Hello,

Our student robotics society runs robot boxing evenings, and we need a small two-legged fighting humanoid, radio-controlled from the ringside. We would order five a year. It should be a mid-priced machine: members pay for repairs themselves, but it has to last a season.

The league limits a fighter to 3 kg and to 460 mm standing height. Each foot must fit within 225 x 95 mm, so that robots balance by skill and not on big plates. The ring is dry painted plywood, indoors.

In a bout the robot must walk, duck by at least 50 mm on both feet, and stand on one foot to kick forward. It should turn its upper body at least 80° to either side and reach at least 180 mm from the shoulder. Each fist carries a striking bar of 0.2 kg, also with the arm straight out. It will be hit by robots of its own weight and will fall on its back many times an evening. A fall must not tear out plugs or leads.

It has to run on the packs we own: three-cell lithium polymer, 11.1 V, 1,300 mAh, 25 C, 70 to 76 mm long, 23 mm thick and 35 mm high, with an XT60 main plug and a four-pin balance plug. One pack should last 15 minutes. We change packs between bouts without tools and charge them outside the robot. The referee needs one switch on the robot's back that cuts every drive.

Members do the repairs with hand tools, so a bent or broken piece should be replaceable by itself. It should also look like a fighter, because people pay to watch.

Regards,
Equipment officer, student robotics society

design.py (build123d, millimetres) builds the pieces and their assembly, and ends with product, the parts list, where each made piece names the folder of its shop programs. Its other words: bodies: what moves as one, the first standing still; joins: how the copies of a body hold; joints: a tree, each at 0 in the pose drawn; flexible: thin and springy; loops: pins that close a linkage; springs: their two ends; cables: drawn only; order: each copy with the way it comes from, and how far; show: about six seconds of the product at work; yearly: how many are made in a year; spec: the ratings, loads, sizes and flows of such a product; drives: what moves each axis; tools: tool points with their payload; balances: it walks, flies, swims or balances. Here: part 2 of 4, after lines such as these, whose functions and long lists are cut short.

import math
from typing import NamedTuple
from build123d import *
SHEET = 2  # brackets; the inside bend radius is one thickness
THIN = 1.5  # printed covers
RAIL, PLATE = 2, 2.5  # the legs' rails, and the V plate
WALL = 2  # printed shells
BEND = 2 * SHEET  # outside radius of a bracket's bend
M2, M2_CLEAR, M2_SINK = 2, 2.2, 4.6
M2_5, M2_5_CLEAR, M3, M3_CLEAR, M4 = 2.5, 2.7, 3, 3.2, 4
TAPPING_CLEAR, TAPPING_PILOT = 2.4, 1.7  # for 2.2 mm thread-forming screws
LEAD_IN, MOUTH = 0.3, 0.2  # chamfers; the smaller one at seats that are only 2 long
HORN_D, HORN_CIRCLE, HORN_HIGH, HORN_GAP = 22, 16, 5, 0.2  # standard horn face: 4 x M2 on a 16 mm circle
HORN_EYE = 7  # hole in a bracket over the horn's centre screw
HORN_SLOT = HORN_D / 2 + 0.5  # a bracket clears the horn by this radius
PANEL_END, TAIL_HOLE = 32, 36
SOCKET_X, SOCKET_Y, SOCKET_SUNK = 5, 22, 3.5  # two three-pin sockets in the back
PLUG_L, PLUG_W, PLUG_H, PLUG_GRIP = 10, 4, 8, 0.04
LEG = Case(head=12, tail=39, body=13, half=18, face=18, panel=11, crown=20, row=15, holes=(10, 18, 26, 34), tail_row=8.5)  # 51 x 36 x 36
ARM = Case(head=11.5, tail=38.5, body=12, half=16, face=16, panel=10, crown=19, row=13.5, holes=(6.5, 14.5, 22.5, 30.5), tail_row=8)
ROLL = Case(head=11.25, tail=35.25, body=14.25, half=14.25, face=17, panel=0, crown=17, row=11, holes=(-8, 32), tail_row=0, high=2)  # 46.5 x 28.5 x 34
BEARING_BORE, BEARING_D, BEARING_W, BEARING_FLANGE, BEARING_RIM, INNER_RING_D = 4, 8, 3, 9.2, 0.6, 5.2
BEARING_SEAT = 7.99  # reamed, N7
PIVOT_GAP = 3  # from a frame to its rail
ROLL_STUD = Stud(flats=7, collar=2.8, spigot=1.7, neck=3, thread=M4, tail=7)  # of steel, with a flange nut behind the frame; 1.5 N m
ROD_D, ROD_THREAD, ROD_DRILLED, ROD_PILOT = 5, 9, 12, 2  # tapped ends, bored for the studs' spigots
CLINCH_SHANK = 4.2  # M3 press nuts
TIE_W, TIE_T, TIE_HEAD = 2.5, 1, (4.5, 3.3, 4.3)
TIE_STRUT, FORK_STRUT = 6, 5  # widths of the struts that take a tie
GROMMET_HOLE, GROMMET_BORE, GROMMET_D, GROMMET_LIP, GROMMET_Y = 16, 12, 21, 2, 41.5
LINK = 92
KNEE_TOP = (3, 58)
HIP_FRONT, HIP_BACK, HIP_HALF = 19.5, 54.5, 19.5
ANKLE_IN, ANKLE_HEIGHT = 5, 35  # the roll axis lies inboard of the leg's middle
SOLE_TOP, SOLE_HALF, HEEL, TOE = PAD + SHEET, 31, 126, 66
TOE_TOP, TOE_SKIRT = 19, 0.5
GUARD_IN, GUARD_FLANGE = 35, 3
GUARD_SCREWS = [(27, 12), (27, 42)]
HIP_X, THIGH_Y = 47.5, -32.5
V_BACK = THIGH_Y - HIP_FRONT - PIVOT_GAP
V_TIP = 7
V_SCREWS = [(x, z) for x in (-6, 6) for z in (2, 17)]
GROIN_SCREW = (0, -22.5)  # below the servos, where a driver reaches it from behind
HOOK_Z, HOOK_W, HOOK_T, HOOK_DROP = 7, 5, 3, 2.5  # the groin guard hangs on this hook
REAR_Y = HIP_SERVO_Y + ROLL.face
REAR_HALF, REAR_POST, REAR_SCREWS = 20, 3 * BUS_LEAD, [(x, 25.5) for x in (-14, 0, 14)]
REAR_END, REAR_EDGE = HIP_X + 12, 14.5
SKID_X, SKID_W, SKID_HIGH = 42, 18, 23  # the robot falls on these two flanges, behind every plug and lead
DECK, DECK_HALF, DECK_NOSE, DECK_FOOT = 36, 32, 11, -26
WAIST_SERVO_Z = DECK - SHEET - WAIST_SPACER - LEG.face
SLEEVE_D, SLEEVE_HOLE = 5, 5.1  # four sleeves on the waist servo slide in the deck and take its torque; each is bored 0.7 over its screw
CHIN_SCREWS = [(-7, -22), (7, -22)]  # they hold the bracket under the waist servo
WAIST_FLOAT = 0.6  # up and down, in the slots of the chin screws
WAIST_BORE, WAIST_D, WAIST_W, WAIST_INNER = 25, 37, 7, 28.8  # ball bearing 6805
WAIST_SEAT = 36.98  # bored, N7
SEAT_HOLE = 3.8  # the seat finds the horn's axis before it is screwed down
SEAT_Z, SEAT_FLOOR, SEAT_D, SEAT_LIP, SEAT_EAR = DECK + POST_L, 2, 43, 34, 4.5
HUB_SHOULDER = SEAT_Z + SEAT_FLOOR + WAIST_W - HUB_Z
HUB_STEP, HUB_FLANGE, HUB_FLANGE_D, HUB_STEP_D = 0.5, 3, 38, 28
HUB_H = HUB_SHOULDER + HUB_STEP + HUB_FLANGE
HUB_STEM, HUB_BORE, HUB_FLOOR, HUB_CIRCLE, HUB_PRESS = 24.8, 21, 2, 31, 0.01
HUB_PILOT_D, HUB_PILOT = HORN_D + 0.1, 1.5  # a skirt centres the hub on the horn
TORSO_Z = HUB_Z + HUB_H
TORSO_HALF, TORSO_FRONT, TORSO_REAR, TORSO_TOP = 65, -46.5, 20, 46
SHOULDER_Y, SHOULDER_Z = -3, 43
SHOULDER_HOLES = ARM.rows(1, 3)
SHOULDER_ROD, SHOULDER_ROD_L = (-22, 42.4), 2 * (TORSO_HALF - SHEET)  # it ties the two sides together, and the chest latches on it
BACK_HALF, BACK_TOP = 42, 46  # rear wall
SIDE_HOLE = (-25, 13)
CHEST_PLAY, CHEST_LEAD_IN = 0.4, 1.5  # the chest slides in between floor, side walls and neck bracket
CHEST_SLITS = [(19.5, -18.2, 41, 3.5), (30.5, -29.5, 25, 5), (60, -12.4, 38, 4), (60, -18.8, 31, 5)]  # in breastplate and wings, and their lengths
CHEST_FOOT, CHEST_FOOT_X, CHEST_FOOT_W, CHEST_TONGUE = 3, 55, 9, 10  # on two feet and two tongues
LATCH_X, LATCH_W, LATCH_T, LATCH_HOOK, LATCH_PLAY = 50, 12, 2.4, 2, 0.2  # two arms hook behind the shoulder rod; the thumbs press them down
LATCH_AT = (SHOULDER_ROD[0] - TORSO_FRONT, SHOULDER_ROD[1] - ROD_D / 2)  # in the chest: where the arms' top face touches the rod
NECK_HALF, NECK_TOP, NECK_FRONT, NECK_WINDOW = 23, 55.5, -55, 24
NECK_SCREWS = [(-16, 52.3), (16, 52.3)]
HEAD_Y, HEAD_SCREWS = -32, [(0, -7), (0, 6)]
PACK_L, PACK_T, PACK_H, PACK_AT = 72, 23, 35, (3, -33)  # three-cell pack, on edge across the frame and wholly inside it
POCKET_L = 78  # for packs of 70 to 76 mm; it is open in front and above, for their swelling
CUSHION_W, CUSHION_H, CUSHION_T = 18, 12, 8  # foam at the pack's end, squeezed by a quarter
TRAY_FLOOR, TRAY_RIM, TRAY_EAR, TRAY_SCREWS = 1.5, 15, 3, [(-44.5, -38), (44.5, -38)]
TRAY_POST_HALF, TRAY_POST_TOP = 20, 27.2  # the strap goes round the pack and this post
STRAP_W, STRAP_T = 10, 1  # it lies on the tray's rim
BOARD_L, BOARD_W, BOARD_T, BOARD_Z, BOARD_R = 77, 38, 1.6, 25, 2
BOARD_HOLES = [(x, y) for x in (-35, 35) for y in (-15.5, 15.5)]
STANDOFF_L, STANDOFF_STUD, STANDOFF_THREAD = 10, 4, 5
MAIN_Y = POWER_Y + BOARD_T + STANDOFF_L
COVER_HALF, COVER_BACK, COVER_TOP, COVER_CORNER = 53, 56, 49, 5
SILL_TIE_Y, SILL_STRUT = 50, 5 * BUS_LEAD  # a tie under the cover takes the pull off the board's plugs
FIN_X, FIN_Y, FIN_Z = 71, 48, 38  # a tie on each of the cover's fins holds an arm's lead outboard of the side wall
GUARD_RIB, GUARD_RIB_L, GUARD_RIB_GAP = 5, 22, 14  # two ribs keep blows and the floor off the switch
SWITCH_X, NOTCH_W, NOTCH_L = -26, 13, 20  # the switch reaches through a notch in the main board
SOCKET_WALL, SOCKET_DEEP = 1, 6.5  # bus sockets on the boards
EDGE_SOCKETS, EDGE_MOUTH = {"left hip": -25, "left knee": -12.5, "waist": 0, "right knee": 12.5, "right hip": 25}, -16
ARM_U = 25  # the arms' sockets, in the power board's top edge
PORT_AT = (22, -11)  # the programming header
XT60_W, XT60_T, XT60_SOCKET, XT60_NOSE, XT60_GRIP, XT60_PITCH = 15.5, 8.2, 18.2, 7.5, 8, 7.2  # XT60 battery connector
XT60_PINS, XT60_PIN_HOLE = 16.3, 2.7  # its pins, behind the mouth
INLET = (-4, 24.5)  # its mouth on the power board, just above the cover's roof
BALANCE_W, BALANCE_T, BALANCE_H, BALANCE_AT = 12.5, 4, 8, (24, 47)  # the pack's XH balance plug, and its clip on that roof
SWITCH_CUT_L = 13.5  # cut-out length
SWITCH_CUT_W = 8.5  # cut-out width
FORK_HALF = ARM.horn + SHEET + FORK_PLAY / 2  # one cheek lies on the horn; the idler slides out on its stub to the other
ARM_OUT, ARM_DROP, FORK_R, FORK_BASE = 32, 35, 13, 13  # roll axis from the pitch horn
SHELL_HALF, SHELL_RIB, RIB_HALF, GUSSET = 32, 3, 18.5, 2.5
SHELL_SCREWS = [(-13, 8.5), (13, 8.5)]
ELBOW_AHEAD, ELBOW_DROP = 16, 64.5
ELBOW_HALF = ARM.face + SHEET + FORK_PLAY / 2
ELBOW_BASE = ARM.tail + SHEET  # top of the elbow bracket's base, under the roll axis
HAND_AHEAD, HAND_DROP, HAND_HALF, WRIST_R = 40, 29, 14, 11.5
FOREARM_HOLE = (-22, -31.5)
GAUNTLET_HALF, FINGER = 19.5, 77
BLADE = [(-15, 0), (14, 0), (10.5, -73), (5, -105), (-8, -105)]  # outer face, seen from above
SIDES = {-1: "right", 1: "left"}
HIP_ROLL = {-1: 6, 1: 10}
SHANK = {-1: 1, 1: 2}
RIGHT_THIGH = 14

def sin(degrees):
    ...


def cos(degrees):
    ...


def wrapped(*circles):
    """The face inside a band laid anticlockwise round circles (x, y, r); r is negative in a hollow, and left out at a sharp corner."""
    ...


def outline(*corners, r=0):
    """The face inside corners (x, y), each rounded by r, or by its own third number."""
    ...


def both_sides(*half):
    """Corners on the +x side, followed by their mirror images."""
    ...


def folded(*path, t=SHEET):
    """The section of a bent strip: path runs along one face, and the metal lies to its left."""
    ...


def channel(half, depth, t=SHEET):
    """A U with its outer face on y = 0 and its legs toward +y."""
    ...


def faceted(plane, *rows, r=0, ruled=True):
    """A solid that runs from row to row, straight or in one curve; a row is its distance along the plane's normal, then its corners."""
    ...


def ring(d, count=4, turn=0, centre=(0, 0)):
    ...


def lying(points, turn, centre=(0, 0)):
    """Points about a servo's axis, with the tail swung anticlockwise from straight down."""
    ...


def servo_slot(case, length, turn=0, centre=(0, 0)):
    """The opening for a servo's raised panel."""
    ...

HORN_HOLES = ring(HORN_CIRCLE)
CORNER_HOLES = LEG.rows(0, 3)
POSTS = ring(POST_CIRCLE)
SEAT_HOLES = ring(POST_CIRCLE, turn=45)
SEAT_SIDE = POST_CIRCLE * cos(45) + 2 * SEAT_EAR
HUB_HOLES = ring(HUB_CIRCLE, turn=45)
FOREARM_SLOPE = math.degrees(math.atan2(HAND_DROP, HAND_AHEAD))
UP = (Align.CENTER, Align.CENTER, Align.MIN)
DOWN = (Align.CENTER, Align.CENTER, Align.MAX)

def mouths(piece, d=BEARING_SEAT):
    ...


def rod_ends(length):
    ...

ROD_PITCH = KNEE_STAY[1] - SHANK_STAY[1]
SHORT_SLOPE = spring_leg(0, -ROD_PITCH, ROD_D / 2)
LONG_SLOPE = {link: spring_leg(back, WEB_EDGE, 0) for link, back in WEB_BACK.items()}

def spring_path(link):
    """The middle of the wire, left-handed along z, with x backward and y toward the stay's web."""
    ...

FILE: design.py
def make_left_guard():
    x = GUARD_IN
    with BuildPart() as guard:
        add(faceted(Plane.XZ,
                    (15, (x, TOE_SKIRT), (x + 3, TOE_SKIRT), (x + 3, 5), (x + 2, 9), (x, 9)),
                    (0, (x, TOE_SKIRT), (x + 7, TOE_SKIRT), (x + 6.5, 4), (x + 2, 11.5), (x, 11.5)),
                    (-39, (x, TOE_SKIRT), (x + 7, TOE_SKIRT), (x + 6, 17), (x + 2, 25), (x, 25)),
                    (-49, (x, 7), (x + 6, 7), (x + 5.5, 21), (x + 2, 27), (x, 27)),
                    (-61, (x, 14), (x + 4, 14), (x + 4, 15.5), (x + 2, 17), (x, 17))))
        add(faceted(Plane.XZ,  # hollow on the foot's side
                    (-4, (x - 1, 7), (x + 3.2, 7), (x + 2.9, 7.6), (x + 0.8, 10.8), (x - 1, 10.8)),
                    (-39, (x - 1, 7), (x + 4.8, 7), (x + 4.2, 16.5), (x + 0.8, 23), (x - 1, 23)),
                    (-49, (x - 1, 9), (x + 4.2, 9), (x + 3.7, 20.5), (x + 0.8, 25), (x - 1, 25)),
                    (-57, (x - 1, 14), (x + 2.8, 14), (x + 2.7, 16.5), (x + 0.8, 18.3), (x - 1, 18.3))), mode=Mode.SUBTRACT)
        with BuildSketch(Plane.XY.offset(SOLE_TOP)):  # flange on the sole
            add(outline((x + 1, 7), (x + 1, 38), (SOLE_HALF, 47), (23, 47, 3), (23, 7, 3)))
            with Locations(*GUARD_SCREWS):
                Circle(M2_CLEAR / 2 + 0.1, mode=Mode.SUBTRACT)
        extrude(amount=GUARD_FLANGE)
    return guard.part


def make_right_guard():
    with BuildPart() as guard:
        mirror(make_left_guard(), Plane.YZ)
    return guard.part


# Pelvis


def hook_slot():
    return outline(*both_sides((HOOK_W / 2 + 0.3, HOOK_Z), (HOOK_W / 2 + 0.3, HOOK_Z + HOOK_T + HOOK_DROP + 0.5)), r=0.3)


def make_deck():
    with BuildPart() as deck:
        with BuildSketch(Plane.YZ):
            add(folded((REAR_Y, HIP_HALF), (REAR_Y, DECK), (V_BACK, DECK), (V_BACK, DECK_FOOT)))
        extrude(amount=DECK_HALF, both=True)
        with BuildSketch(Plane.XY.offset(DECK)):
            add(outline(*both_sides((DECK_NOSE, V_BACK), (DECK_NOSE, V_BACK + 6, 3), (21, -36, 6), (DECK_HALF, -8, 6), (DECK_HALF, 8, 6), (REAR_HALF, 36, 6), (REAR_HALF, REAR_Y))))
        extrude(amount=DECK_FOOT - DECK, mode=Mode.INTERSECT)
        with BuildSketch(Plane.XY.offset(DECK)):
            Circle(WAIST_BORE / 2 + 0.5)
            with Locations((0, GROMMET_Y)):  # the leads of waist and knees drop through here
                Circle(GROMMET_HOLE / 2)
            with Locations(*CORNER_HOLES):
                Circle(SLEEVE_HOLE / 2)
            with Locations(*POSTS):
                Circle(M3_CLEAR / 2)
        extrude(amount=-SHEET, mode=Mode.SUBTRACT)
        chamfer(mouths(deck, SLEEVE_HOLE).group_by(Axis.Z)[-1], LEAD_IN)
        with BuildSketch(Plane.XZ.offset(-V_BACK)):
            with Locations(*V_SCREWS):
                Circle(CLINCH_SHANK / 2)
            add(hook_slot())
            with Locations(GROIN_SCREW):
                Circle(TAPPING_CLEAR / 2)
            with Locations(*CHIN_SCREWS):
                SlotCenterToCenter(2 * WAIST_FLOAT, M2_CLEAR, rotation=90)
        extrude(amount=-SHEET, mode=Mode.SUBTRACT)
        with BuildSketch(Plane.XZ.offset(-REAR_Y)):
            with Locations(*REAR_SCREWS):
                Circle(CLINCH_SHANK / 2)
        extrude(amount=SHEET, mode=Mode.SUBTRACT)
    return deck.part


def make_pelvis_bracket():
    top, front = WAIST_SERVO_Z - LEG.face, V_BACK + SHEET
    with BuildPart() as bracket:
        with BuildSketch(Plane.YZ):
            add(folded((-PANEL_END - 0.5, top), (front, top), (front, DECK_FOOT)))
        extrude(amount=DECK_NOSE + 1, both=True)
        with BuildSketch(Plane.XY.offset(top)):
            with Locations(*LEG.tail_holes):
                Circle(M2_CLEAR / 2)
        extrude(amount=-SHEET, mode=Mode.SUBTRACT)
        with BuildSketch(Plane.XZ.offset(-front)):
            with Locations(*CHIN_SCREWS):
                Circle(M2 / 2)
            with Locations((GROIN_SCREW[0], DECK_FOOT)):  # notch for the head of the groin guard's screw
                SlotCenterToCenter(2 * (GROIN_SCREW[1] - DECK_FOOT + WAIST_FLOAT), 5, rotation=90)
        extrude(amount=-SHEET, mode=Mode.SUBTRACT)
    return bracket.part


def make_v_plate():
    with BuildPart() as plate:
        with BuildSketch():
            add(wrapped(*both_sides((DECK_NOSE - 2, -9, 2), (DECK_NOSE + 3, 3.5, -3), (HIP_X - 11, -5.5, -5), (HIP_X, 0, V_TIP), (DECK_NOSE + 2, 23.5, -2), (DECK_NOSE - 2, DECK - BEND - 2, 2))))
            with Locations((-HIP_X, 0), (HIP_X, 0)):
                Circle(BEARING_SEAT / 2, mode=Mode.SUBTRACT)
            with Locations(*V_SCREWS):
                Circle(M3_CLEAR / 2, mode=Mode.SUBTRACT)
            add(hook_slot(), mode=Mode.SUBTRACT)
        extrude(amount=PLATE)
        chamfer(mouths(plate).group_by(Axis.Z)[-1], LEAD_IN)
    return plate.part


def make_rear_plate():
    # It ties the backs of the two hip roll servos to the deck, and its two flanges are the skids
    low = -REAR_EDGE - BEND - 0.5
    with BuildPart() as plate:
        with BuildSketch(Plane.YZ.offset(-SKID_X), Plane.YZ.offset(SKID_X)):
            add(folded((low, SKID_HIGH), (low, 0), (1 - REAR_EDGE, 0)))
        extrude(amount=SKID_W / 2, both=True)
        fillet(plate.edges().filter_by(Axis.Y).group_by(Axis.Z)[-1], 5)
        with BuildSketch():
            add(outline(*both_sides((REAR_END, -REAR_EDGE), (REAR_END, REAR_EDGE), (REAR_HALF + 4, REAR_EDGE), (REAR_HALF, DECK - BEND - 1)), r=3))
        extrude(amount=SHEET)
        with BuildSketch():
            with Locations(*both_sides((REAR_POST / 2 + 2.5, 0))):  # the leads are tied in front of the post between these
                RectangleRounded(5, 16, 2)
            with Locations(*both_sides((HIP_X - SOCKET_Y, 0))):  # over each servo's plugs
                RectangleRounded(PLUG_L + 3, 2 * (SOCKET_X + PLUG_W), 2)
            with Locations(*both_sides(*lying(ROLL.rows(0, 1), -90, (HIP_X, 0)))):
                Circle(M2_5_CLEAR / 2)
            with Locations(*REAR_SCREWS):
                Circle(M3_CLEAR / 2)
        extrude(amount=SHEET, mode=Mode.SUBTRACT)
    return plate.part


def make_groin_guard():
    """Its back lies on the V plate at y = 0."""
    with BuildPart() as guard:
        add(faceted(Plane.XY,  # belt buckle
                    (15, *both_sides((10, -4.5), (12, -3), (12, 0))),
                    (27, *both_sides((9.5, -7), (12, -4.5), (12, 0))),
                    (32, *both_sides((9.5, -7), (12, -4.5), (12, 0))),
                    (DECK - 0.5, *both_sides((8.5, -4), (11, -2.5), (11, 0))), r=0.7))
        add(faceted(Plane.XY,  # apron
                    (-26.5, *both_sides((7.5, -2), (9, -1.5), (9, 0))),
                    (-18, *both_sides((8.5, -5.5), (10, -4), (10, 0))),
                    (-4, *both_sides((10, -13), (12, -11), (12, 0))),
                    (6.5, *both_sides((10.5, -13.5), (12, -12), (12, 0))), r=0.5))
        add(faceted(Plane.XY,  # wedge between them
                    (1.5, *both_sides((8.3, -14.5), (10.5, 0))),
                    (24.5, *both_sides((8.7, -6), (10.5, 0))), r=0.5))
        add(faceted(Plane.XY,  # brow of the buckle
                    (24, *both_sides((8, -7.6), (9, -5))),
                    (25.5, *both_sides((8, -8.4), (9, -5))),
                    (31, *both_sides((8, -7.6), (9, -5)))))
        add(faceted(Plane.XY,  # step at the apron's foot
                    (-27, *both_sides((6, -3.6), (7, -1))),
                    (-19.5, *both_sides((6.8, -6.8), (7.5, -3))),
                    (-18.5, *both_sides((6.8, -5), (7.5, -3)))))
        add(faceted(Plane.XY,  # rim of the apron, round the foot of the wedge
                    (-4, *both_sides((9.5, -12.8), (11.5, -10))),
                    (0.5, *both_sides((10, -15), (11.8, -10)))))
        for side in SIDES:
            add(faceted(Plane.XY,  # and its ears
                        (0.5, (side * 8.5, -15), (side * 10, -15), (side * 11.8, -10), (side * 8.5, -10)),
                        (7, (side * 9.3, -14), (side * 10.8, -14), (side * 11.8, -10), (side * 9.3, -10))))
        with BuildSketch(Plane.XZ):  # room for the V plate's screw heads
            with Locations(*[(x, z - HOOK_DROP / 2) for x, z in V_SCREWS]):
                SlotCenterToCenter(HOOK_DROP, 6.4, rotation=90)
        extrude(amount=2, mode=Mode.SUBTRACT)
        with BuildSketch(Plane.YZ):  # hook behind the deck's nose
            back, low, top = PLATE + SHEET + 0.2, HOOK_Z + 0.2, HOOK_Z + HOOK_T
            Polygon((-1, low), (back, low), (back + 0.5, HOOK_Z - HOOK_DROP + 0.2), (back + 2.5, HOOK_Z - HOOK_DROP + 0.2), (back + 2.5, top), (-1, top), align=None)
        extrude(amount=HOOK_W / 2, both=True)
        with BuildSketch(Plane.XZ.offset(1)):  # boss on the deck's nose
            with Locations(GROIN_SCREW):
                Circle(3)
        extrude(amount=-1 - PLATE)
        with Locations(Location((GROIN_SCREW[0], PLATE, GROIN_SCREW[1]), (-90, 0, 0))):
            Hole(TAPPING_PILOT / 2, 5)
    return guard.part


def make_waist_seat():
    with BuildPart() as seat:
        with BuildSketch():
            RectangleRounded(SEAT_SIDE, SEAT_SIDE, SEAT_EAR)
        extrude(amount=SEAT_FLOOR)
        Cylinder(SEAT_D / 2, SEAT_FLOOR + WAIST_W, align=UP)
        with Locations((0, 0, SEAT_FLOOR + WAIST_W)):  # seat and lip
            CounterSinkHole(WAIST_SEAT / 2, WAIST_SEAT / 2 + LEAD_IN, WAIST_W, 90)
        Hole(SEAT_LIP / 2)
        with Locations(*SEAT_HOLES):
            Hole(SEAT_HOLE / 2)
    return seat.part


def hub_profile():
    """Radius and height of the waist hub's outside, from its skirt up; the horn's face is at 0."""
    stem, seat, step, flange = HUB_STEM / 2, (WAIST_BORE + HUB_PRESS) / 2, HUB_STEP_D / 2, HUB_FLANGE_D / 2
    land, under = HUB_SHOULDER - WAIST_W, HUB_SHOULDER + HUB_STEP
    return [(stem - LEAD_IN, -HUB_PILOT), (stem, LEAD_IN - HUB_PILOT), (stem, land - 0.5), (seat, land), (seat, HUB_SHOULDER), (step, HUB_SHOULDER),
            (step, under), (flange, under), (flange, HUB_H - LEAD_IN), (flange - LEAD_IN, HUB_H)]


def make_waist_hub():
    pilot = HUB_PILOT_D / 2
    with BuildPart() as hub:
        with BuildSketch(Plane.XZ):  # bearing seat k5, flange and bore
            Polygon(*hub_profile(), (HUB_BORE / 2, HUB_H), (HUB_BORE / 2, HUB_FLOOR), (HORN_EYE / 2, HUB_FLOOR), (HORN_EYE / 2, 0),
                    (pilot, 0), (pilot, LEAD_IN - HUB_PILOT), (pilot + LEAD_IN, -HUB_PILOT), align=None)
        revolve()
        with Locations(*HORN_HOLES):
            Cylinder(M2_CLEAR / 2, HUB_FLOOR, align=UP, mode=Mode.SUBTRACT)
        with Locations(*[(x, y, HUB_H) for x, y in HUB_HOLES]):
            Cylinder(M3 / 2, HUB_FLANGE + HUB_STEP, align=DOWN, mode=Mode.SUBTRACT)
    return hub.part


# Torso


def make_shoulder_rod():
    with BuildPart() as rod:
        Cylinder(ROD_D / 2, SHOULDER_ROD_L)
        chamfer(rod.edges().filter_by(GeomType.CIRCLE), LEAD_IN)
        with rod_ends(SHOULDER_ROD_L):
            Hole(M3 / 2, ROD_THREAD)
            Hole(1.25, ROD_DRILLED)
    return rod.part


def make_torso_frame():
    rear = TORSO_REAR - BEND
    with BuildPart() as frame:
        with BuildSketch(Plane.XZ.offset(-TORSO_FRONT)):
            add(channel(TORSO_HALF, TORSO_TOP))
        extrude(amount=TORSO_FRONT - rear)
        fillet(frame.edges().filter_by(Axis.X).group_by(Axis.Z)[-1].group_by(Axis.Y)[-1], 3)
        with BuildSketch(Plane.YZ):  # rear wall
            add(folded((rear - 2, 0), (TORSO_REAR, 0), (TORSO_REAR, BACK_TOP)))
        extrude(amount=BACK_HALF, both=True)
        with BuildSketch(Plane.XZ.offset(-TORSO_REAR)):
            add(outline(*both_sides((BACK_HALF, BACK_TOP), (NECK_HALF, NECK_TOP, 3))))
        extrude(amount=SHEET)
        with BuildSketch(Plane.YZ):
            add(servo_slot(ARM, PANEL_END + 0.5, 0, (SHOULDER_Y, SHOULDER_Z)))
            with Locations((SHOULDER_Y, TORSO_TOP)):
                SlotCenterToCenter(2 * (TORSO_TOP - SHOULDER_Z), 2 * HORN_SLOT, rotation=90)
            with Locations(*lying(SHOULDER_HOLES, 0, (SHOULDER_Y, SHOULDER_Z)), SIDE_HOLE):
                Circle(M2_CLEAR / 2)
            with Locations(SHOULDER_ROD):
                Circle(M3_CLEAR / 2)
        extrude(amount=TORSO_HALF, both=True, mode=Mode.SUBTRACT)
        with BuildSketch():
            with Locations(*HUB_HOLES):
                Circle(M3_CLEAR / 2)
            with Locations(*TRAY_SCREWS):
                Circle(M2 / 2)
            with Locations((-39, -10), (39, -10)):
                RectangleRounded(34, 34, 5)
            with Locations((0, -30)):
                RectangleRounded(32, 20, 5)
        extrude(amount=SHEET, mode=Mode.SUBTRACT)
        with BuildSketch(Plane.XZ.offset(-TORSO_REAR)):
            with Locations((0, BOARD_Z)):
                RectangleRounded(58, 32, 4)
            with Locations(*[(x, BOARD_Z + z) for x, z in BOARD_HOLES]):
                Circle(M2 / 2)
            with Locations(*NECK_SCREWS):
                Circle(M2_CLEAR / 2)
        extrude(amount=SHEET, mode=Mode.SUBTRACT)
    return frame.part


def make_neck_bracket():
    rear, shelf = TORSO_REAR - SHEET, TORSO_TOP + SHEET
    with BuildPart() as bracket:  # carries the head, and keeps the chest down
        with BuildSketch(Plane.YZ):
            add(folded((NECK_FRONT, TORSO_TOP), (rear, TORSO_TOP), (rear, NECK_TOP)))
        extrude(amount=NECK_HALF, both=True)
        fillet(bracket.edges().filter_by(Axis.Z).group_by(Axis.Y)[0], 3)
        with BuildSketch(Plane.XY.offset(shelf)):
            with Locations(*[(x, HEAD_Y + y) for x, y in HEAD_SCREWS]):
                Circle(TAPPING_CLEAR / 2)
            with Locations((0, SHOULDER_Y)):
                RectangleRounded(2 * (NECK_HALF - TIE_STRUT), NECK_WINDOW, 3)
        extrude(amount=-SHEET, mode=Mode.SUBTRACT)
        with BuildSketch(Plane.XZ.offset(-rear)):
            with Locations(*NECK_SCREWS):
                Circle(M2 / 2)
        extrude(amount=SHEET, mode=Mode.SUBTRACT)
    return bracket.part


def make_chest():
    """Its rim lies on the frame's front edges at y = 0."""
    top = TORSO_TOP - CHEST_PLAY
    wing = [(16, (0, top), (-11.5, top), (-32.5, 23.5), (-28.5, 12), (0, 12)),
            (51, (0, top), (-8, top), (-28.5, 23), (-24.5, 14), (0, 14)),
            (TORSO_HALF, (0, top), (-4.5, top), (-26.5, 21), (-22.5, 14.5), (0, 14.5))]
    belly = [(16, (0, 16), (-24, 16), (-22, 4), (-12, -12), (0, -12)),
             (34, (0, 16), (-23, 16), (-21, 4), (-10, -10), (0, -10)),
             (54, (0, 16), (-20, 16), (-19, 8), (-13, 0), (0, -1))]
    room = [(16, (1, top - WALL), (-10.2, top - WALL), (-30, 23), (-26.5, 14.5), (-21.5, 14), (-20, 4.5), (-10.8, -10), (1, -10)),
            (34, (1, top - WALL), (-8.5, top - WALL), (-27.5, 23), (-24.5, 15.5), (-20.5, 15), (-19, 4.5), (-9, -8), (1, -8)),
            (52, (1, top - WALL), (-6.5, top - WALL), (-25.5, 22.5), (-22.5, 16.5), (-15, 16), (-14, 8), (-9, 2), (1, 2)),
            (TORSO_HALF - WALL, (1, top - WALL), (-3.8, top - WALL), (-24, 21), (-21.5, 16.8), (-14.5, 16.5), (-13.5, 8), (-8.8, 2), (1, 2))]
    across = lambda half: [*((-x, *corners) for x, *corners in reversed(half)), *half]
    inside, (rod, latch) = TORSO_HALF - SHEET - CHEST_PLAY / 2, LATCH_AT
    with BuildPart() as chest:
        add(faceted(Plane.YZ, *across([(x, a, (*b, 1), (*c, 1.5), d, e) for x, a, b, c, d, e in wing])))
        add(faceted(Plane.YZ, *across(belly)))
        with BuildSketch(Plane.YZ):  # floor of the seam beside each flank
            add(outline((0, 16), (-15.8, 16), (-14.8, 7.6), (-9.5, 0.6), (0, 0.6)))
        extrude(amount=TORSO_HALF - 3, both=True)
        for side in SIDES:
            with BuildSketch(Plane.YZ.offset(side * 55.5)):  # flank
                add(outline((0, 16), (-17.5, 16), (-16.5, 7, 3), (-10, 0, 2), (0, 0)))
            extrude(amount=side * (TORSO_HALF - 55.5))
            add(faceted(Plane.YZ,  # louvre under the wing
                        (side * 20, (-19, 11.5), (-25, 11.5), (-27, 5.5), (-25, 4.5), (-19, 4.5)),
                        (side * 36, (-18.5, 12.5), (-24, 12.5), (-27, 6), (-25, 5), (-18.5, 5)),
                        (side * 57, (-15.2, 14.5), (-21.5, 14.5), (-26, 9), (-24, 8), (-15.2, 8))))
            add(faceted(Plane.YZ,  # lip under its outer half
                        (side * 35, (-19.5, 5.7), (-28, 5.7), (-27.3, 3.8), (-19.5, 3.8)),
                        (side * 56.5, (-16, 8.7), (-27, 8.7), (-26.3, 6.8), (-16, 6.8))))
        add(faceted(Plane.XY,  # raised breastplate
                    (23.5, *both_sides((22, -33.5), (22, -20))),
                    (37.5, *both_sides((30, -21.5), (30, -10)))))
        add(faceted(Plane.XY,
                    (37.5, *both_sides((30, -21.5), (44, -19), (44, -5))),
                    (top, *both_sides((30, -14), (48, -11), (48, -5)))))
        add(faceted(Plane.XY,  # collar on its top edge
                    (top - 1, *both_sides((29.5, -14.3), (29.5, -9.3))),
                    (top + 1.2, *both_sides((28.5, -12.8), (28.5, -9.8)))))
        add(faceted(Plane.XY,  # prow
                    (-5.5, *both_sides((13, -28.5), (17.5, -15))),
                    (14, *both_sides((15, -40.5), (19, -22))),
                    (30.5, *both_sides((17, -29.8), (18.5, -22))), r=1))
        add(faceted(Plane.XY,  # chin under it
                    (-15.5, *both_sides((14.5, -23), (17, -1))),
                    (-5, *both_sides((15, -26.5), (18.5, -1))),
                    (8, *both_sides((17, -27), (20, -1))), r=1))
        with BuildSketch(Plane.YZ):  # crease over the prow
            with Locations((-27.6, 31.7)):
                Circle(1)
        extrude(amount=16, both=True, mode=Mode.SUBTRACT)
        for x, y, z, length in CHEST_SLITS:
            with Locations(*[Location((side * x, y, z), (-42, 0, side * 8)) for side in SIDES]):
                Box(length, 1.4, 1, mode=Mode.SUBTRACT)
        add(faceted(Plane.YZ, *across(room)), mode=Mode.SUBTRACT)
        add(faceted(Plane.XY,
                    (-13, *both_sides((12, -21), (14, -5))),
                    (-4, *both_sides((10.5, -26.5), (14, -5))),
                    (14, *both_sides((12.5, -38), (16, -5))),
                    (28, *both_sides((14, -29), (16, -5)))), mode=Mode.SUBTRACT)
        for side in SIDES:
            with BuildSketch(Plane.YZ.offset(side * CHEST_FOOT_X)):  # foot, with its lead-in
                add(outline((-12, SHEET), (CHEST_TONGUE - CHEST_LEAD_IN, SHEET), (CHEST_TONGUE, SHEET + CHEST_LEAD_IN), (CHEST_TONGUE, SHEET + CHEST_FOOT), (-12, SHEET + CHEST_FOOT)))
            extrude(amount=CHEST_FOOT_W / 2, both=True)
            with BuildSketch(Plane.XY.offset(20)):  # tongue inside the side wall
                add(outline(*[(side * x, y) for x, y in ((inside + 1, -6), (inside + 1, -0.5), (inside, -0.5), (inside, CHEST_TONGUE - 3), (inside - 1, CHEST_TONGUE),
                                                         (inside - WALL, CHEST_TONGUE), (inside - WALL, -3))]))
            extrude(amount=CHEST_TONGUE)
            with BuildSketch(Plane.YZ.offset(side * LATCH_X)):  # latch: a thumb pad, a square catch and a lead-in of 35 degrees
                catch = rod + ROD_D / 2 + LATCH_PLAY
                add(outline((-11.2, latch), (3, latch), (5, latch + 2), (13, latch + 2), (15, latch), (catch, latch, 0.5), (catch, latch + LATCH_HOOK), (catch + 0.5, latch + LATCH_HOOK),
                            (catch + 3.7, latch - 0.3), (catch + 3.7, latch - LATCH_T), (-9, latch - LATCH_T, 6), (-15.2, latch - LATCH_T - 2)))
            extrude(amount=LATCH_W / 2, both=True)
        with BuildSketch(Plane.YZ):  # lead-in under the neck bracket
            Polygon((0, top - 1), (0, top), (-CHEST_LEAD_IN, top), align=None)
        extrude(amount=NECK_HALF + 1, both=True, mode=Mode.SUBTRACT)
    return chest.part


def make_head():
    with BuildPart() as head:
        add(faceted(Plane.XY,  # helmet
                    (14, *both_sides((0, -18), (6, -15), (11.5, -6), (12.5, 8), (7, 19))),
                    (19, *both_sides((0, -15.5), (5, -13), (11, -4), (12.5, 9), (7, 19.5))),
                    (26, *both_sides((0, -10), (4, -8.5), (8.5, -1), (9.5, 9), (5, 16))),
                    (30, *both_sides((0, -4), (3, -3.5), (5, 1), (5, 7), (3, 11))), r=2, ruled=False))
        add(faceted(Plane.YZ,  # crest
                    *[(x, (-19, 26 - drop), (-3, 33.5 - drop), (7, 32.5 - drop), (18, 24 - drop), (0, 20), (-9, 22), (-16, 24)) for x, drop in ((-4, 1), (-2, 0), (2, 0), (4, 1))], r=0.5))
        with Locations(Location((0, -17.2, 24.6), (35, 0, 0))):  # sight in the crest's tip
            Box(5, 1.6, 3, mode=Mode.SUBTRACT)
        add(faceted(Plane.XY,  # mask and neck
                    (1, *both_sides((0, -9), (4, -7), (6, 0), (6, 12))),
                    (5, *both_sides((0, -13), (6, -9), (8, 0), (8, 14))),
                    (11.5, *both_sides((0, -14), (7, -9.5), (8, 0), (8, 14))),
                    (12, *both_sides((0, -12), (6.5, -8), (8, 0), (8, 14))),
                    (15, *both_sides((0, -12), (6.5, -8), (8, 0), (8, 14)))))
        with BuildSketch():
            add(outline(*both_sides((8, -22.5), (10, -15), (15, -12), (17, 15)), r=1))
        extrude(amount=1.5)
        add(faceted(Plane.XY, (1, *both_sides((8, -22), (9, -15))), (4.5, *both_sides((7, -19.5), (8, -15.5))), r=0.5))  # gorget
        with Locations(Location((0, -20.6, 2.8), (54, 0, 0))):  # and the stud on it
            Cylinder(1.5, 1.4)
        for side in SIDES:
            add(faceted(Plane.YZ,  # cheek
                        (side * 5, (-8, 5), (-8, 14.5), (11, 17), (12, 10), (0, 5)),
                        (side * 9.5, (-7, 5.5), (-7, 14.5), (11, 17), (12, 10), (0, 5.5)),
                        (side * 12.8, (0, 9), (0, 14.5), (9, 16.5), (10, 11), (4, 8.5))))
            add(faceted(Plane.YZ,  # collar
                        (side * 12, (-9, 1), (-9, 4), (6, 8), (14, 10.5), (14, 1)),
                        (side * 16.5, (-1, 1), (-1, 4), (7, 8), (14, 10), (14, 1)), r=0.8))
        with BuildSketch(Plane.YZ.offset(10.4), Plane.YZ.offset(-13.4)):  # slit over each ear
            with Locations((-1, 17)):
                SlotOverall(5, 1, rotation=100)
        extrude(amount=3, mode=Mode.SUBTRACT)
        add(faceted(Plane.XY,  # hollow, open through the neck
                    (0, *both_sides((3.5, -4), (3.5, 3))),
                    (8, *both_sides((5.5, -4), (5.5, 3))),
                    (12, *both_sides((5, -7), (6, 12))),
                    (16, *both_sides((5, -8), (6, 12))),
                    (19, *both_sides((5.5, -9), (8, 13))),
                    (25.5, *both_sides((3.5, -6), (6, 11))), r=2), mode=Mode.SUBTRACT)
        with Locations(*HEAD_SCREWS):
            Cylinder(TAPPING_PILOT / 2, 6.5, align=UP, mode=Mode.SUBTRACT)
    return head.part

def make_battery_tray():
    # About the middle of the pack, on the torso floor; the pack slides out in front
    half, middle = PACK_T / 2, -PACK_AT[0]
    ears = [(x - PACK_AT[0], y - PACK_AT[1]) for x, y in TRAY_SCREWS]
    with BuildPart() as tray:
        with Locations((middle, WALL / 2)):
            Box(POCKET_L + 2 * THIN, PACK_T + WALL, TRAY_RIM, align=UP)
        with BuildSketch():
            with Locations((middle, ears[0][1])):
                SlotCenterToCenter(ears[1][0] - ears[0][0], 8)
        extrude(amount=TRAY_EAR)
        with BuildSketch(Plane.XY.offset(TRAY_FLOOR)):  # the pocket, flared at its mouth
            with Locations((middle, 0)):
                add(outline(*both_sides((POCKET_L / 2 + 0.7, -half), (POCKET_L / 2, 2 - half), (POCKET_L / 2, half))))
        extrude(amount=TRAY_RIM, mode=Mode.SUBTRACT)
        with Locations((0, half + WALL / 2)):
            Box(2 * TRAY_POST_HALF, WALL, TRAY_POST_TOP, align=UP)
        with BuildSketch(Plane.YZ):  # a hook on the post keeps the strap down, and a buttress takes its pull
            add(outline((half + WALL, 0), (half + WALL + 4, 0), (half + WALL + STRAP_T, TRAY_RIM), (half + WALL, TRAY_RIM)))
            add(outline((half + WALL, TRAY_POST_TOP - 2), (half + 2 * WALL, TRAY_POST_TOP - 2), (half + 2 * WALL, TRAY_POST_TOP), (half + WALL, TRAY_POST_TOP)))
        extrude(amount=TRAY_POST_HALF / 2, both=True)
        with Locations(*ears):
            Hole(M2_CLEAR / 2 + 0.1)
    return tray.part


def make_pack_cushion():
    with BuildPart() as cushion:
        with BuildSketch():
            RectangleRounded(CUSHION_W, CUSHION_H, 2)
        extrude(amount=CUSHION_T)
    return cushion.part


def board_outline(notched):
    x, y = BOARD_L / 2, BOARD_W / 2
    notch = [(x, -NOTCH_W / 2, 1), (x - NOTCH_L, -NOTCH_W / 2, 1), (x - NOTCH_L, NOTCH_W / 2, 1), (x, NOTCH_W / 2, 1)]
    return outline((-x, y), (-x, -y), (x, -y), *(notch if notched else []), (x, y), r=BOARD_R)


def make_board(notched):
    with BuildPart() as board:
        with BuildSketch():
            add(board_outline(notched))
            with Locations(*BOARD_HOLES):
                Circle(M2_CLEAR / 2, mode=Mode.SUBTRACT)
        extrude(amount=BOARD_T)
    return board.part


def make_power_board():
    with BuildPart() as board:
        add(make_board(notched=False))
        with Locations(*ring(XT60_PITCH, 2, centre=(INLET[0], INLET[1] - XT60_PINS))):
            Hole(XT60_PIN_HOLE / 2)
    return board.part


def make_main_board():
    return make_board(notched=True)


def make_back_cover():
    # Its rim is at y = 0, just behind the rear wall
    deep, post = COVER_BACK - TORSO_REAR, MAIN_Y + BOARD_T - TORSO_REAR
    plugs, clip = STANDOFF_L + BOARD_T + SOCKET_WALL + PLUG_W / 2, (BALANCE_AT[0], BALANCE_AT[1] - TORSO_REAR)
    plan = lambda less: outline(*both_sides((COVER_HALF - less, 0.3 - less, 0), (COVER_HALF - less, deep - COVER_CORNER - less / 2), (COVER_HALF - COVER_CORNER - less / 2, deep - less)), r=3)
    with BuildPart() as cover:
        extrude(plan(0), amount=COVER_TOP)
        chamfer(cover.edges().filter_by(Plane.XY).filter_by(lambda e: e.center().Y > 1), 1)
        extrude(Pos(0, 0, WALL) * plan(THIN), amount=COVER_TOP - 2 * WALL, mode=Mode.SUBTRACT)
        with BuildSketch(Plane.XZ.offset(-post)):
            with Locations(*[(x, BOARD_Z + z) for x, z in BOARD_HOLES]):
                Circle(3.2)
        extrude(amount=post - deep + 1)
        with Locations(*[Location((x, deep, BOARD_Z + z), (-90, 0, 0)) for x, z in BOARD_HOLES]):
            CounterBoreHole(M2_CLEAR / 2 + 0.1, 2.2, deep - post - WALL, deep - post)
        with BuildSketch(Plane.XZ.offset(-deep)):  # vents
            with Locations((12, BOARD_Z)):
                with GridLocations(5, 0, 7, 1):
                    SlotOverall(24, 2, rotation=90)
            with Locations((SWITCH_X, BOARD_Z)):
                Rectangle(SWITCH_CUT_L, SWITCH_CUT_W)
            with Locations((-PORT_AT[0], BOARD_Z + PORT_AT[1])):
                RectangleRounded(16, 3.5, 1)
        extrude(amount=THIN, mode=Mode.SUBTRACT)
        with BuildSketch(Plane.XY.offset(BOARD_Z + GUARD_RIB_GAP / 2), Plane.XY.offset(BOARD_Z - GUARD_RIB_GAP / 2 - WALL)):  # the switch's guard
            with Locations((SWITCH_X, deep)):
                add(outline(*both_sides((GUARD_RIB_L / 2, 0, 0), (GUARD_RIB_L / 2 - 3, GUARD_RIB, 2))))
        extrude(amount=WALL)
        with BuildSketch():  # one window under all the plugs of legs and waist, and slits for their tie
            RectangleRounded(2 * max(EDGE_SOCKETS.values()) + PLUG_L + 2, 2 * (plugs + 6), 3)
            with Locations(*both_sides((SILL_STRUT / 2 + TIE_T, SILL_TIE_Y - TORSO_REAR))):
                Rectangle(2 * TIE_T, TIE_W + 1)
        extrude(amount=WALL, mode=Mode.SUBTRACT)
        with BuildSketch(Plane.XY.offset(COVER_TOP)):  # notches for the arms' leads and the battery socket
            with Locations((-ARM_U, 0), (ARM_U, 0)):
                RectangleRounded(PLUG_L, 2 * (plugs + PLUG_W / 2 + 1), 2)
            with Locations((-INLET[0], 0)):
                RectangleRounded(XT60_W + 1.5, 2 * (STANDOFF_L + BOARD_T + XT60_T + 0.6), 1)
        extrude(amount=-WALL, mode=Mode.SUBTRACT)
        for side in SIDES:
            root, tip, fin = side * (COVER_HALF - 1), side * (FIN_X + TIE_STRUT / 2), FIN_Y - TORSO_REAR
            with BuildSketch(Plane.XZ.offset(-fin)):  # fin, with a slit for the tie of the arm's lead
                add(outline((root, FIN_Z - 18), (tip, FIN_Z - 6, 3), (tip, FIN_Z + 6, 3), (root, FIN_Z + 6)))
                with Locations((side * (FIN_X - TIE_STRUT / 2 - TIE_T), FIN_Z)):
                    Rectangle(2 * TIE_T, TIE_W + 1, mode=Mode.SUBTRACT)
            extrude(amount=WALL)
            with BuildSketch(Plane.XY.offset(FIN_Z + 6)):  # and its gusset
                add(outline((root, fin - 12), (side * (FIN_X - 1), fin - WALL), (root, fin - WALL)))
            extrude(amount=-WALL)
        with BuildSketch(Plane.XZ.offset(-0.3)):  # a rib under each tongue between the notches
            with Locations(*[(k * (XT60_W / 2 + 4.5) - INLET[0], COVER_TOP - WALL) for k in SIDES]):
                Rectangle(5, 2.5, align=(Align.CENTER, Align.MAX))
        extrude(amount=1 - deep)
        with BuildSketch(Plane.XZ.offset(-clip[1])):  # the balance plug snaps in between two fingers
            x, z = BALANCE_W / 2 + 0.2, BALANCE_H + 0.1
            finger = [(x, 0), (x + 2.3, 0), (x + 1.3, z + 2), (x + 0.3, z + 2), (x - 0.6, z + 0.6), (x, z - 0.1)]
            with Locations((clip[0], COVER_TOP)):
                add(outline(*finger))
                add(outline(*[(-x, z) for x, z in finger]))
        extrude(amount=BALANCE_T, both=True)
        with Locations(*[(clip[0], clip[1] + k * (BALANCE_T / 2 + 0.8), COVER_TOP) for k in SIDES]):  # and two kerbs
            Box(BALANCE_W - 3, 1.2, 2.5, align=UP)
    return cover.part


# Arms


def make_shoulder_fork():
    """Its base lies on the pitch horn at x = 0; it is turned half round for the right arm."""
    axis = (ARM_OUT, -ARM_DROP)
    with BuildPart() as fork:
        with BuildSketch(Plane.XY.offset(-ARM_DROP - FORK_R)):
            with Locations(Rot(0, 0, -90)):
                add(channel(FORK_HALF, ARM_OUT + FORK_R + 1))
        extrude(amount=ARM_DROP + FORK_R + FORK_BASE)
        with BuildSketch(Plane.XZ):
            add(wrapped((0, FORK_BASE), (0, -FORK_BASE), (BEND + 0.5, -FORK_BASE), (*axis, FORK_R), (15, FORK_BASE - 5, 5)))
            add(outline((9.5, -12), (15, -21.5), (28, -13), (19, 2), r=1), mode=Mode.SUBTRACT)
            with Locations(axis):
                Circle(HORN_EYE / 2, mode=Mode.SUBTRACT)
            with Locations(*ring(HORN_CIRCLE, centre=axis)):
                Circle(M2_CLEAR / 2, mode=Mode.SUBTRACT)
        extrude(amount=FORK_HALF, both=True, mode=Mode.INTERSECT)
        with BuildSketch(Plane.YZ):
            Circle(HORN_EYE / 2)
            with Locations(*HORN_HOLES):
                Circle(M2_CLEAR / 2)
            with Locations(*SHELL_SCREWS):
                Circle(M2 / 2)
        extrude(amount=SHEET, mode=Mode.SUBTRACT)
    return fork.part


def make_shoulder_shell():
    """In the fork's frame; alike in front and behind, so that one shape serves both arms."""
    cheek = [(1, -10), (3, -13), (32, -10), (41, -2), (51, 24), (46, 26), (25, 22), (17, 17), (4, 15), (1, 11)]
    crown = [(0, -10), (2, -13), (32, -10), (41, -2), (52, 25), (46, 30.5), (26, 28.5), (13, 21.5), (3, 19.5), (0, 16)]
    eaves = [(-2, -20), (60, -20), (60, 19), (46, 23.5), (25, 19.5), (17, 14.5), (-2, 10)]
    vault = [(-2, -20), (60, -20), (60, 21), (46, 27.5), (26, 26), (13, 19), (-2, 14)]
    inside = SHELL_HALF - WALL
    with BuildPart() as shell:
        add(faceted(Plane.XZ, (-SHELL_HALF, *cheek), (6 - SHELL_HALF, *crown), (SHELL_HALF - 6, *crown), (SHELL_HALF, *cheek), r=0.6))
        add(faceted(Plane.YZ,  # plate on the roof
                    (14, *both_sides((14, 20), (12, 23))),
                    (27, *both_sides((17, 27), (15, 30.5))),
                    (43, *both_sides((17, 29), (15, 31.5)))))
        add(faceted(Plane.YZ,  # raised lip
                    (40, *both_sides((24, 26), (20, 30.5))),
                    (46, *both_sides((24, 24), (19, 34))),
                    (55, *both_sides((24, 22), (20, 29)))))
        with Locations(Location((48.5, 0, 32.5), (0, 29, 0))):  # slots in its top and its end
            Box(1.8, 22, 1.8, mode=Mode.SUBTRACT)
        with BuildSketch(Plane.YZ.offset(55)):
            with Locations((0, 26)):
                SlotOverall(26, 2.2)
        extrude(amount=-1.5, mode=Mode.SUBTRACT)
        with Locations(Location((9, 0, 20.7), (0, -11, 0))):  # and a groove across the roof's inner end
            Box(1, 26, 1.2, mode=Mode.SUBTRACT)
        add(faceted(Plane.XZ, (-inside, *eaves), (5 - inside, *vault), (inside - 5, *vault), (inside, *eaves)), mode=Mode.SUBTRACT)
        with BuildSketch(Plane.XZ.offset(SHELL_HALF - 0.7), Plane.XZ.offset(-SHELL_HALF - 0.3)):  # panel seams
            for a, b in (((35, 11), (46, 24)), ((35, 11), (39, 6)), ((35, 11), (13, 2)), ((13, 2), (3, -0.5)),
                         ((39, 6), (43, 6.5)), ((24, 6.5), (19, 17)), ((39, 6), (29, -9))):
                SlotCenterPoint(((a[0] + b[0]) / 2, (a[1] + b[1]) / 2), b, 1)
        extrude(amount=1, mode=Mode.SUBTRACT)
        with BuildSketch(Plane.YZ.offset(SHEET)):  # rib on the fork's base
            add(outline(*both_sides((RIB_HALF, -4), (RIB_HALF, 17.5))))
            with Locations((0, -HORN_D / 4)):  # it drops over the horn's screws
                SlotCenterToCenter(HORN_D / 2, HORN_D - 1, rotation=90, mode=Mode.SUBTRACT)
            with Locations(*SHELL_SCREWS):
                Circle(M2_CLEAR / 2 + 0.1, mode=Mode.SUBTRACT)
        extrude(amount=SHELL_RIB)
        with BuildSketch(Plane.XZ.offset(RIB_HALF - GUSSET), Plane.XZ.offset(-RIB_HALF)):  # gussets from the rib to the roof
            add(outline((SHEET + 1, -4), (SHEET + 6, -4), (25, 26.5), (13, 20), (SHEET + 1, 17.5)))
        extrude(amount=GUSSET)
    return shell.part


def make_elbow_bracket():
    """Two flanges rise to the upper arm servo's tail, and two drop to the elbow servo's flank."""
    neck, rise, drop = ARM.face - SHEET - 1, ELBOW_BASE - PANEL_END - 0.5, ELBOW_DROP - ELBOW_BASE - ARM.slot
    outer, end = ELBOW_HALF, ARM.holes[3] - ELBOW_AHEAD + 3.5
    with BuildPart() as bracket:
        with BuildSketch(Plane.YZ):
            with Locations((0, -SHEET)):
                add(channel(outer, BEND + 0.5))
        extrude(amount=neck, both=True)
        with BuildSketch(Plane.XZ):
            with Locations(Rot(0, 0, 180)):
                add(channel(outer, BEND + 0.5))
        extrude(amount=neck, both=True)
        with BuildSketch(Plane.XZ.offset(outer - SHEET), Plane.XZ.offset(-outer)):
            add(outline(*both_sides((ARM.half + 1, SHEET + 0.5), (ARM.half + 1, rise)), r=1))
            with Locations(*[(x, ELBOW_BASE + y) for x, y in ARM.tail_holes]):
                Circle(M2_CLEAR / 2, mode=Mode.SUBTRACT)
        extrude(amount=SHEET)
        with BuildSketch(Plane.YZ.offset(outer - SHEET), Plane.YZ.offset(-outer)):
            add(outline((-neck, -BEND - 0.5, 0), (-neck, -8.5), (-9, -drop), (end, -drop), (end, -BEND - 0.5), r=1))
            with Locations(*[(y - ELBOW_AHEAD, ELBOW_BASE - ELBOW_DROP + ARM.row) for y in ARM.holes[1:]]):
                Circle(M2_CLEAR / 2, mode=Mode.SUBTRACT)
        extrude(amount=SHEET)
    return bracket.part


def make_forearm_fork():
    top, low = HAND_HALF - HAND_DROP, -HAND_HALF - HAND_DROP
    with BuildPart() as fork:
        with BuildSketch(Plane.XY.offset(low)):
            with Locations((0, -HAND_AHEAD)):
                add(channel(FORK_HALF, HAND_AHEAD + WRIST_R + 1))
        extrude(amount=WRIST_R + 1 - low)
        with BuildSketch(Plane.YZ):
            add(wrapped((-HAND_AHEAD, top), (-HAND_AHEAD, low), (-25, low + 2, 2), (0, 0, WRIST_R), (BEND + 0.5 - HAND_AHEAD, top)))
            with Locations(Rot(0, 0, FOREARM_SLOPE + 8)):
                with Locations((-18, 0)):
                    RectangleRounded(8, 13, 1, mode=Mode.SUBTRACT)
                with Locations((-30, 0)):
                    RectangleRounded(7, 13, 1, mode=Mode.SUBTRACT)
            Circle(HORN_EYE / 2, mode=Mode.SUBTRACT)
            with Locations(*HORN_HOLES, FOREARM_HOLE):
                Circle(M2_CLEAR / 2, mode=Mode.SUBTRACT)
        extrude(amount=FORK_HALF, both=True, mode=Mode.INTERSECT)
        with BuildSketch(Plane.XZ.offset(HAND_AHEAD)):
            with Locations((0, -HAND_DROP)):
                Circle(HORN_EYE / 2)
            with Locations(*ring(HORN_CIRCLE, centre=(0, -HAND_DROP))):
                Circle(M2_CLEAR / 2)
        extrude(amount=-SHEET, mode=Mode.SUBTRACT)
    return fork.part


def make_gauntlet():
    """A hooked blade outside and two fingers, on a base at y = 0; it is turned over for the right hand."""
    root, crease = Vector(*BLADE[1]), Vector(*BLADE[2])
    blade = Plane(root, x_dir=crease - root, z_dir=Vector(0, 0, 1).cross(root - crease))
    neck, edge = GAUNTLET_HALF - BEND - 1, root.X - BEND - 1.5
    with BuildPart() as gauntlet:
        extrude(folded(*reversed(BLADE)), amount=GAUNTLET_HALF, both=True)
        fillet(gauntlet.edges().filter_by(Axis.Y).sort_by_distance((*BLADE[-1], 0))[:2], 2)  # the hook's corners
        with BuildSketch(Plane.XY.offset(neck), Plane.XY.offset(-GAUNTLET_HALF)):  # reliefs between the bends
            add(outline((BLADE[0][0], 0), (BLADE[0][0], -5), (root.X + 1, -5), (root.X + 1, 0)))
        extrude(amount=GAUNTLET_HALF - neck, mode=Mode.SUBTRACT)
        with BuildSketch(Plane.YZ.offset(BLADE[0][0])):
            with Locations(Rot(0, 0, 90)):
                add(channel(GAUNTLET_HALF, 5))
        extrude(amount=edge - BLADE[0][0])
        with BuildSketch(Plane.XY.offset(GAUNTLET_HALF - SHEET), Plane.XY.offset(-GAUNTLET_HALF)):
            add(outline((BLADE[0][0], -5), (-14.5, -9, 0.5), (-20.5, -10, 0.8), (-12.5, -32, 2), (-9, -FINGER, 2), (3, -FINGER, 2), (edge, -5)))
        extrude(amount=SHEET)
        with BuildSketch(blade):
            for along, high in ((18, 14), (47, 18)):  # the first window is 4 lower, for strength at the root
                with Locations((along, 0)):
                    RectangleRounded(19, high, 1.5)
        extrude(amount=SHEET, both=True, mode=Mode.SUBTRACT)
        with BuildSketch(Plane.XZ):
            Circle(HORN_EYE / 2)
            with Locations(*HORN_HOLES):
                Circle(M2 / 2)
        extrude(amount=SHEET, mode=Mode.SUBTRACT)
    return gauntlet.part


# Where each copy sits, on which body, and in which order it is fitted

copies, bodies, joins, joints, loops, drives, springs, order = {}, {"pelvis": []}, [], [], [], [], [], []
KINDS = {LEG: "Leg", ARM: "Arm", ROLL: "Hip"}
RATINGS = {LEG: {"rated": 0.8, "peak": 2.5, "speed": 330}, ARM: {"rated": 0.5, "peak": 1.5, "speed": 350},  # rated is a third of stall
           ROLL: {"rated": 1.35, "peak": 2.8, "speed": 275}}  # it would stall at 4.1 N m and 2.3 A; its driver is set to 1.6 A
X, Y, Z = Vector(1, 0, 0), Vector(0, 1, 0), Vector(0, 0, 1)


def facing(frame, at, z, x=None):
    """A place in a frame, with its z axis along z."""
    return frame * Location(Plane(at, x_dir=x or (Y if abs(z.X) > 0.5 else X), z_dir=z))


def point(frame, *at):
    return [round(v, 4) for v in (frame * Pos(*at)).position]


def way(frame, direction=Z):
    return [round(v, 6) for v in (frame * Pos(direction)).position - frame.position]


def fit(piece, body, place):
    copies.setdefault(piece, []).append(place)
    bodies.setdefault(body, []).append(f"{piece}-{len(copies[piece])}")
    return bodies[body][-1]


def put(names, frame=None, direction=Z, travel=40):
    step = {"put": [names] if isinstance(names, str) else names}
    return {**step, "from": way(frame, direction), "travel": travel} if frame else step


def group(name, steps):
    order.append({"group": name, "steps": steps})
    return f"@{name}"


def screws(piece, body, face, spots, travel=12):
    """Screws whose heads bear on a face, at spots in that face's x and y."""
    return put([fit(piece, body, face * Pos(x, y)) for x, y in spots], face, Z, travel)  # machine screws also get removable threadlocker


def hinge(name, on, moves, frame, direction, limits=None, drawn=0):
    joints.append({"name": name, "type": "hinge", "on": on, "moves": moves, "at": point(frame, 0, 0, 0), "axis": way(frame, direction)})
    if limits:
        joints[-1]["range"] = [round(limit - drawn, 1) for limit in limits]


def servo_place(frame, at, horn, tail):
    return facing(frame, at, horn, horn.cross(tail))


def servo_plug(size, case, body, place, socket):
    joins.append([fit("Bus plug", body, place * Pos(socket * SOCKET_X, -SOCKET_Y, SOCKET_SUNK - size.face) * Rot(0, 0, 90 - 90 * socket)), case, "press"])
    return joins[-1][0]


def servo(size, joint, place, body, horn_body, horn_place, sockets=(1, -1)):
    """A servo, and the step that plugs its leads in; horn_place gives the turn of the horn's holes."""
    unit = [fit(f"{KINDS[size]} servo case", body, place), fit(f"{KINDS[size]} servo output", horn_body, horn_place)]
    drives.append({"joint": joint, "by": unit, **RATINGS[size]})
    servos[joint], sizes[joint] = place, size
    return unit, put([servo_plug(size, unit[0], body, place, socket) for socket in sockets], place, -Z, 8)


def flange_screws(size, body, place, face, spots, plate=SHEET):
    """Screws through a plate into the flange on a servo's horn side (face 1) or back (face -1)."""
    return screws("Screw M2x6", body, place * Rot(0, 90 - 90 * face, 0) * Pos(0, 0, size.face + plate), [(face * x, y) for x, y in spots])


def horn_screws(size, body, place, face, plate=SHEET):
    return screws("Screw M2x6", body, place * Rot(0, 90 - 90 * face, 0) * Pos(0, 0, size.horn + plate), HORN_HOLES)


def bearing(seat, seat_body, pin_body, place, plate=PLATE):
    """A flanged bearing pressed up to its flange into a plate; place is the side of the plate that faces the frame."""
    at = place * Pos(0, 0, plate + BEARING_RIM - BEARING_W)
    rings = [fit(f"Pivot bearing {ring} ring", body, at) for ring, body in (("outer", seat_body), ("inner", pin_body))]
    joins.append([rings[0], seat, "press"])
    return put(rings, place, Z, 8)


def roll_stud(body, face):
    """The front of a roll axis: a stud in the frame's reamed seat, and its nut."""
    return [screws("Roll stud", body, face, [(0, 0)]), screws("Flange nut", body, facing(face, (0, 0, -SHEET), -Z), [(0, 0)])]


def pivot_screw(body, place, size=ROLL_STUD, gap=PIVOT_GAP):
    """It goes into the end of a stud, whose frame lies gap behind the bearing's seat."""
    return screws("Screw M2.5x4", body, place * Pos(0, 0, size.top - gap), [(0, 0)])


def sprung_rod(link, side, knee, stay, place):
    """A rear knee rod with its bush and spring. The coil lies off its middle, within its play, where both its legs bear."""
    slope = LONG_SLOPE[link] + FOLD[link][side]
    turn = FOLD[link][side] - MEAN_FOLD[link]
    off = ROD_PITCH * (sin(SHORT_SLOPE) - sin(SHORT_SLOPE + turn)) / sin(SHORT_SLOPE + turn - slope)
    at = place * Pos(off * sin(slope), off * cos(slope)) * Rot(0, 0, -turn)
    rod, bush, spring = fit("Spring rod", knee, place), fit("Spring bush", knee, place), fit(f"{link.title()} spring", knee, at)
    short, _, long = spring_path(link)
    springs.append({"copy": spring, "from": [knee, point(at, *short @ 0)], "to": [stay, point(at, *long @ 1)]})
    return put(group(f"{stay} rod", [put(rod), put(bush, place, -Z, 20), put(spring, place, -Z, 20)]), place, Y, 20)


def tie(piece, name, strut, body, frame, at, along, front):
    """A cable tie that holds leads on the front of a strut, at a point of that face."""
    along = along.normalized()
    ties[name] = body, facing(frame, at, along, front.cross(along))
    joins.append([fit(piece, body, ties[name][1]), strut, "tie"])
    return {"put": [joins[-1][0]], "in_place": "tied"}


def pressed_in(piece, host, body, face, spots=((0, 0),)):
    fitted = [fit(piece, body, face * Pos(x, y)) for x, y in spots]
    joins.extend([one, host, "press"] for one in fitted)
    return put(fitted, face, Z, 5)


def leg_drop(side, thigh):
    """Height of the hip roll axis over the ankle roll axis."""
    return (LINK * cos(thigh) + KNEE_TOP[1] + LINK * cos(SHANK[side])) * cos(HIP_ROLL[side]) + ANKLE_IN * sin(HIP_ROLL[side])


HIP_Z = ANKLE_HEIGHT + leg_drop(-1, RIGHT_THIGH)
THIGH = {-1: RIGHT_THIGH, 1: math.degrees(math.acos((leg_drop(-1, RIGHT_THIGH) - leg_drop(1, 90)) / LINK / cos(HIP_ROLL[1])))}  # both soles stand on the floor
FOLD = {"thigh": THIGH, "shank": {side: -angle for side, angle in SHANK.items()}}  # how far each knee spring is wound from the plumb leg
MEAN_FOLD = {link: round(sum(angles.values()) / 2, 1) for link, angles in FOLD.items()}
PELVIS = Pos(0, 0, HIP_Z)
TORSO = PELVIS * Pos(0, 0, TORSO_Z)
frames = {"pelvis": PELVIS, "torso": TORSO}
servos, sizes, board_plugs, ties = {}, {}, {}, {}
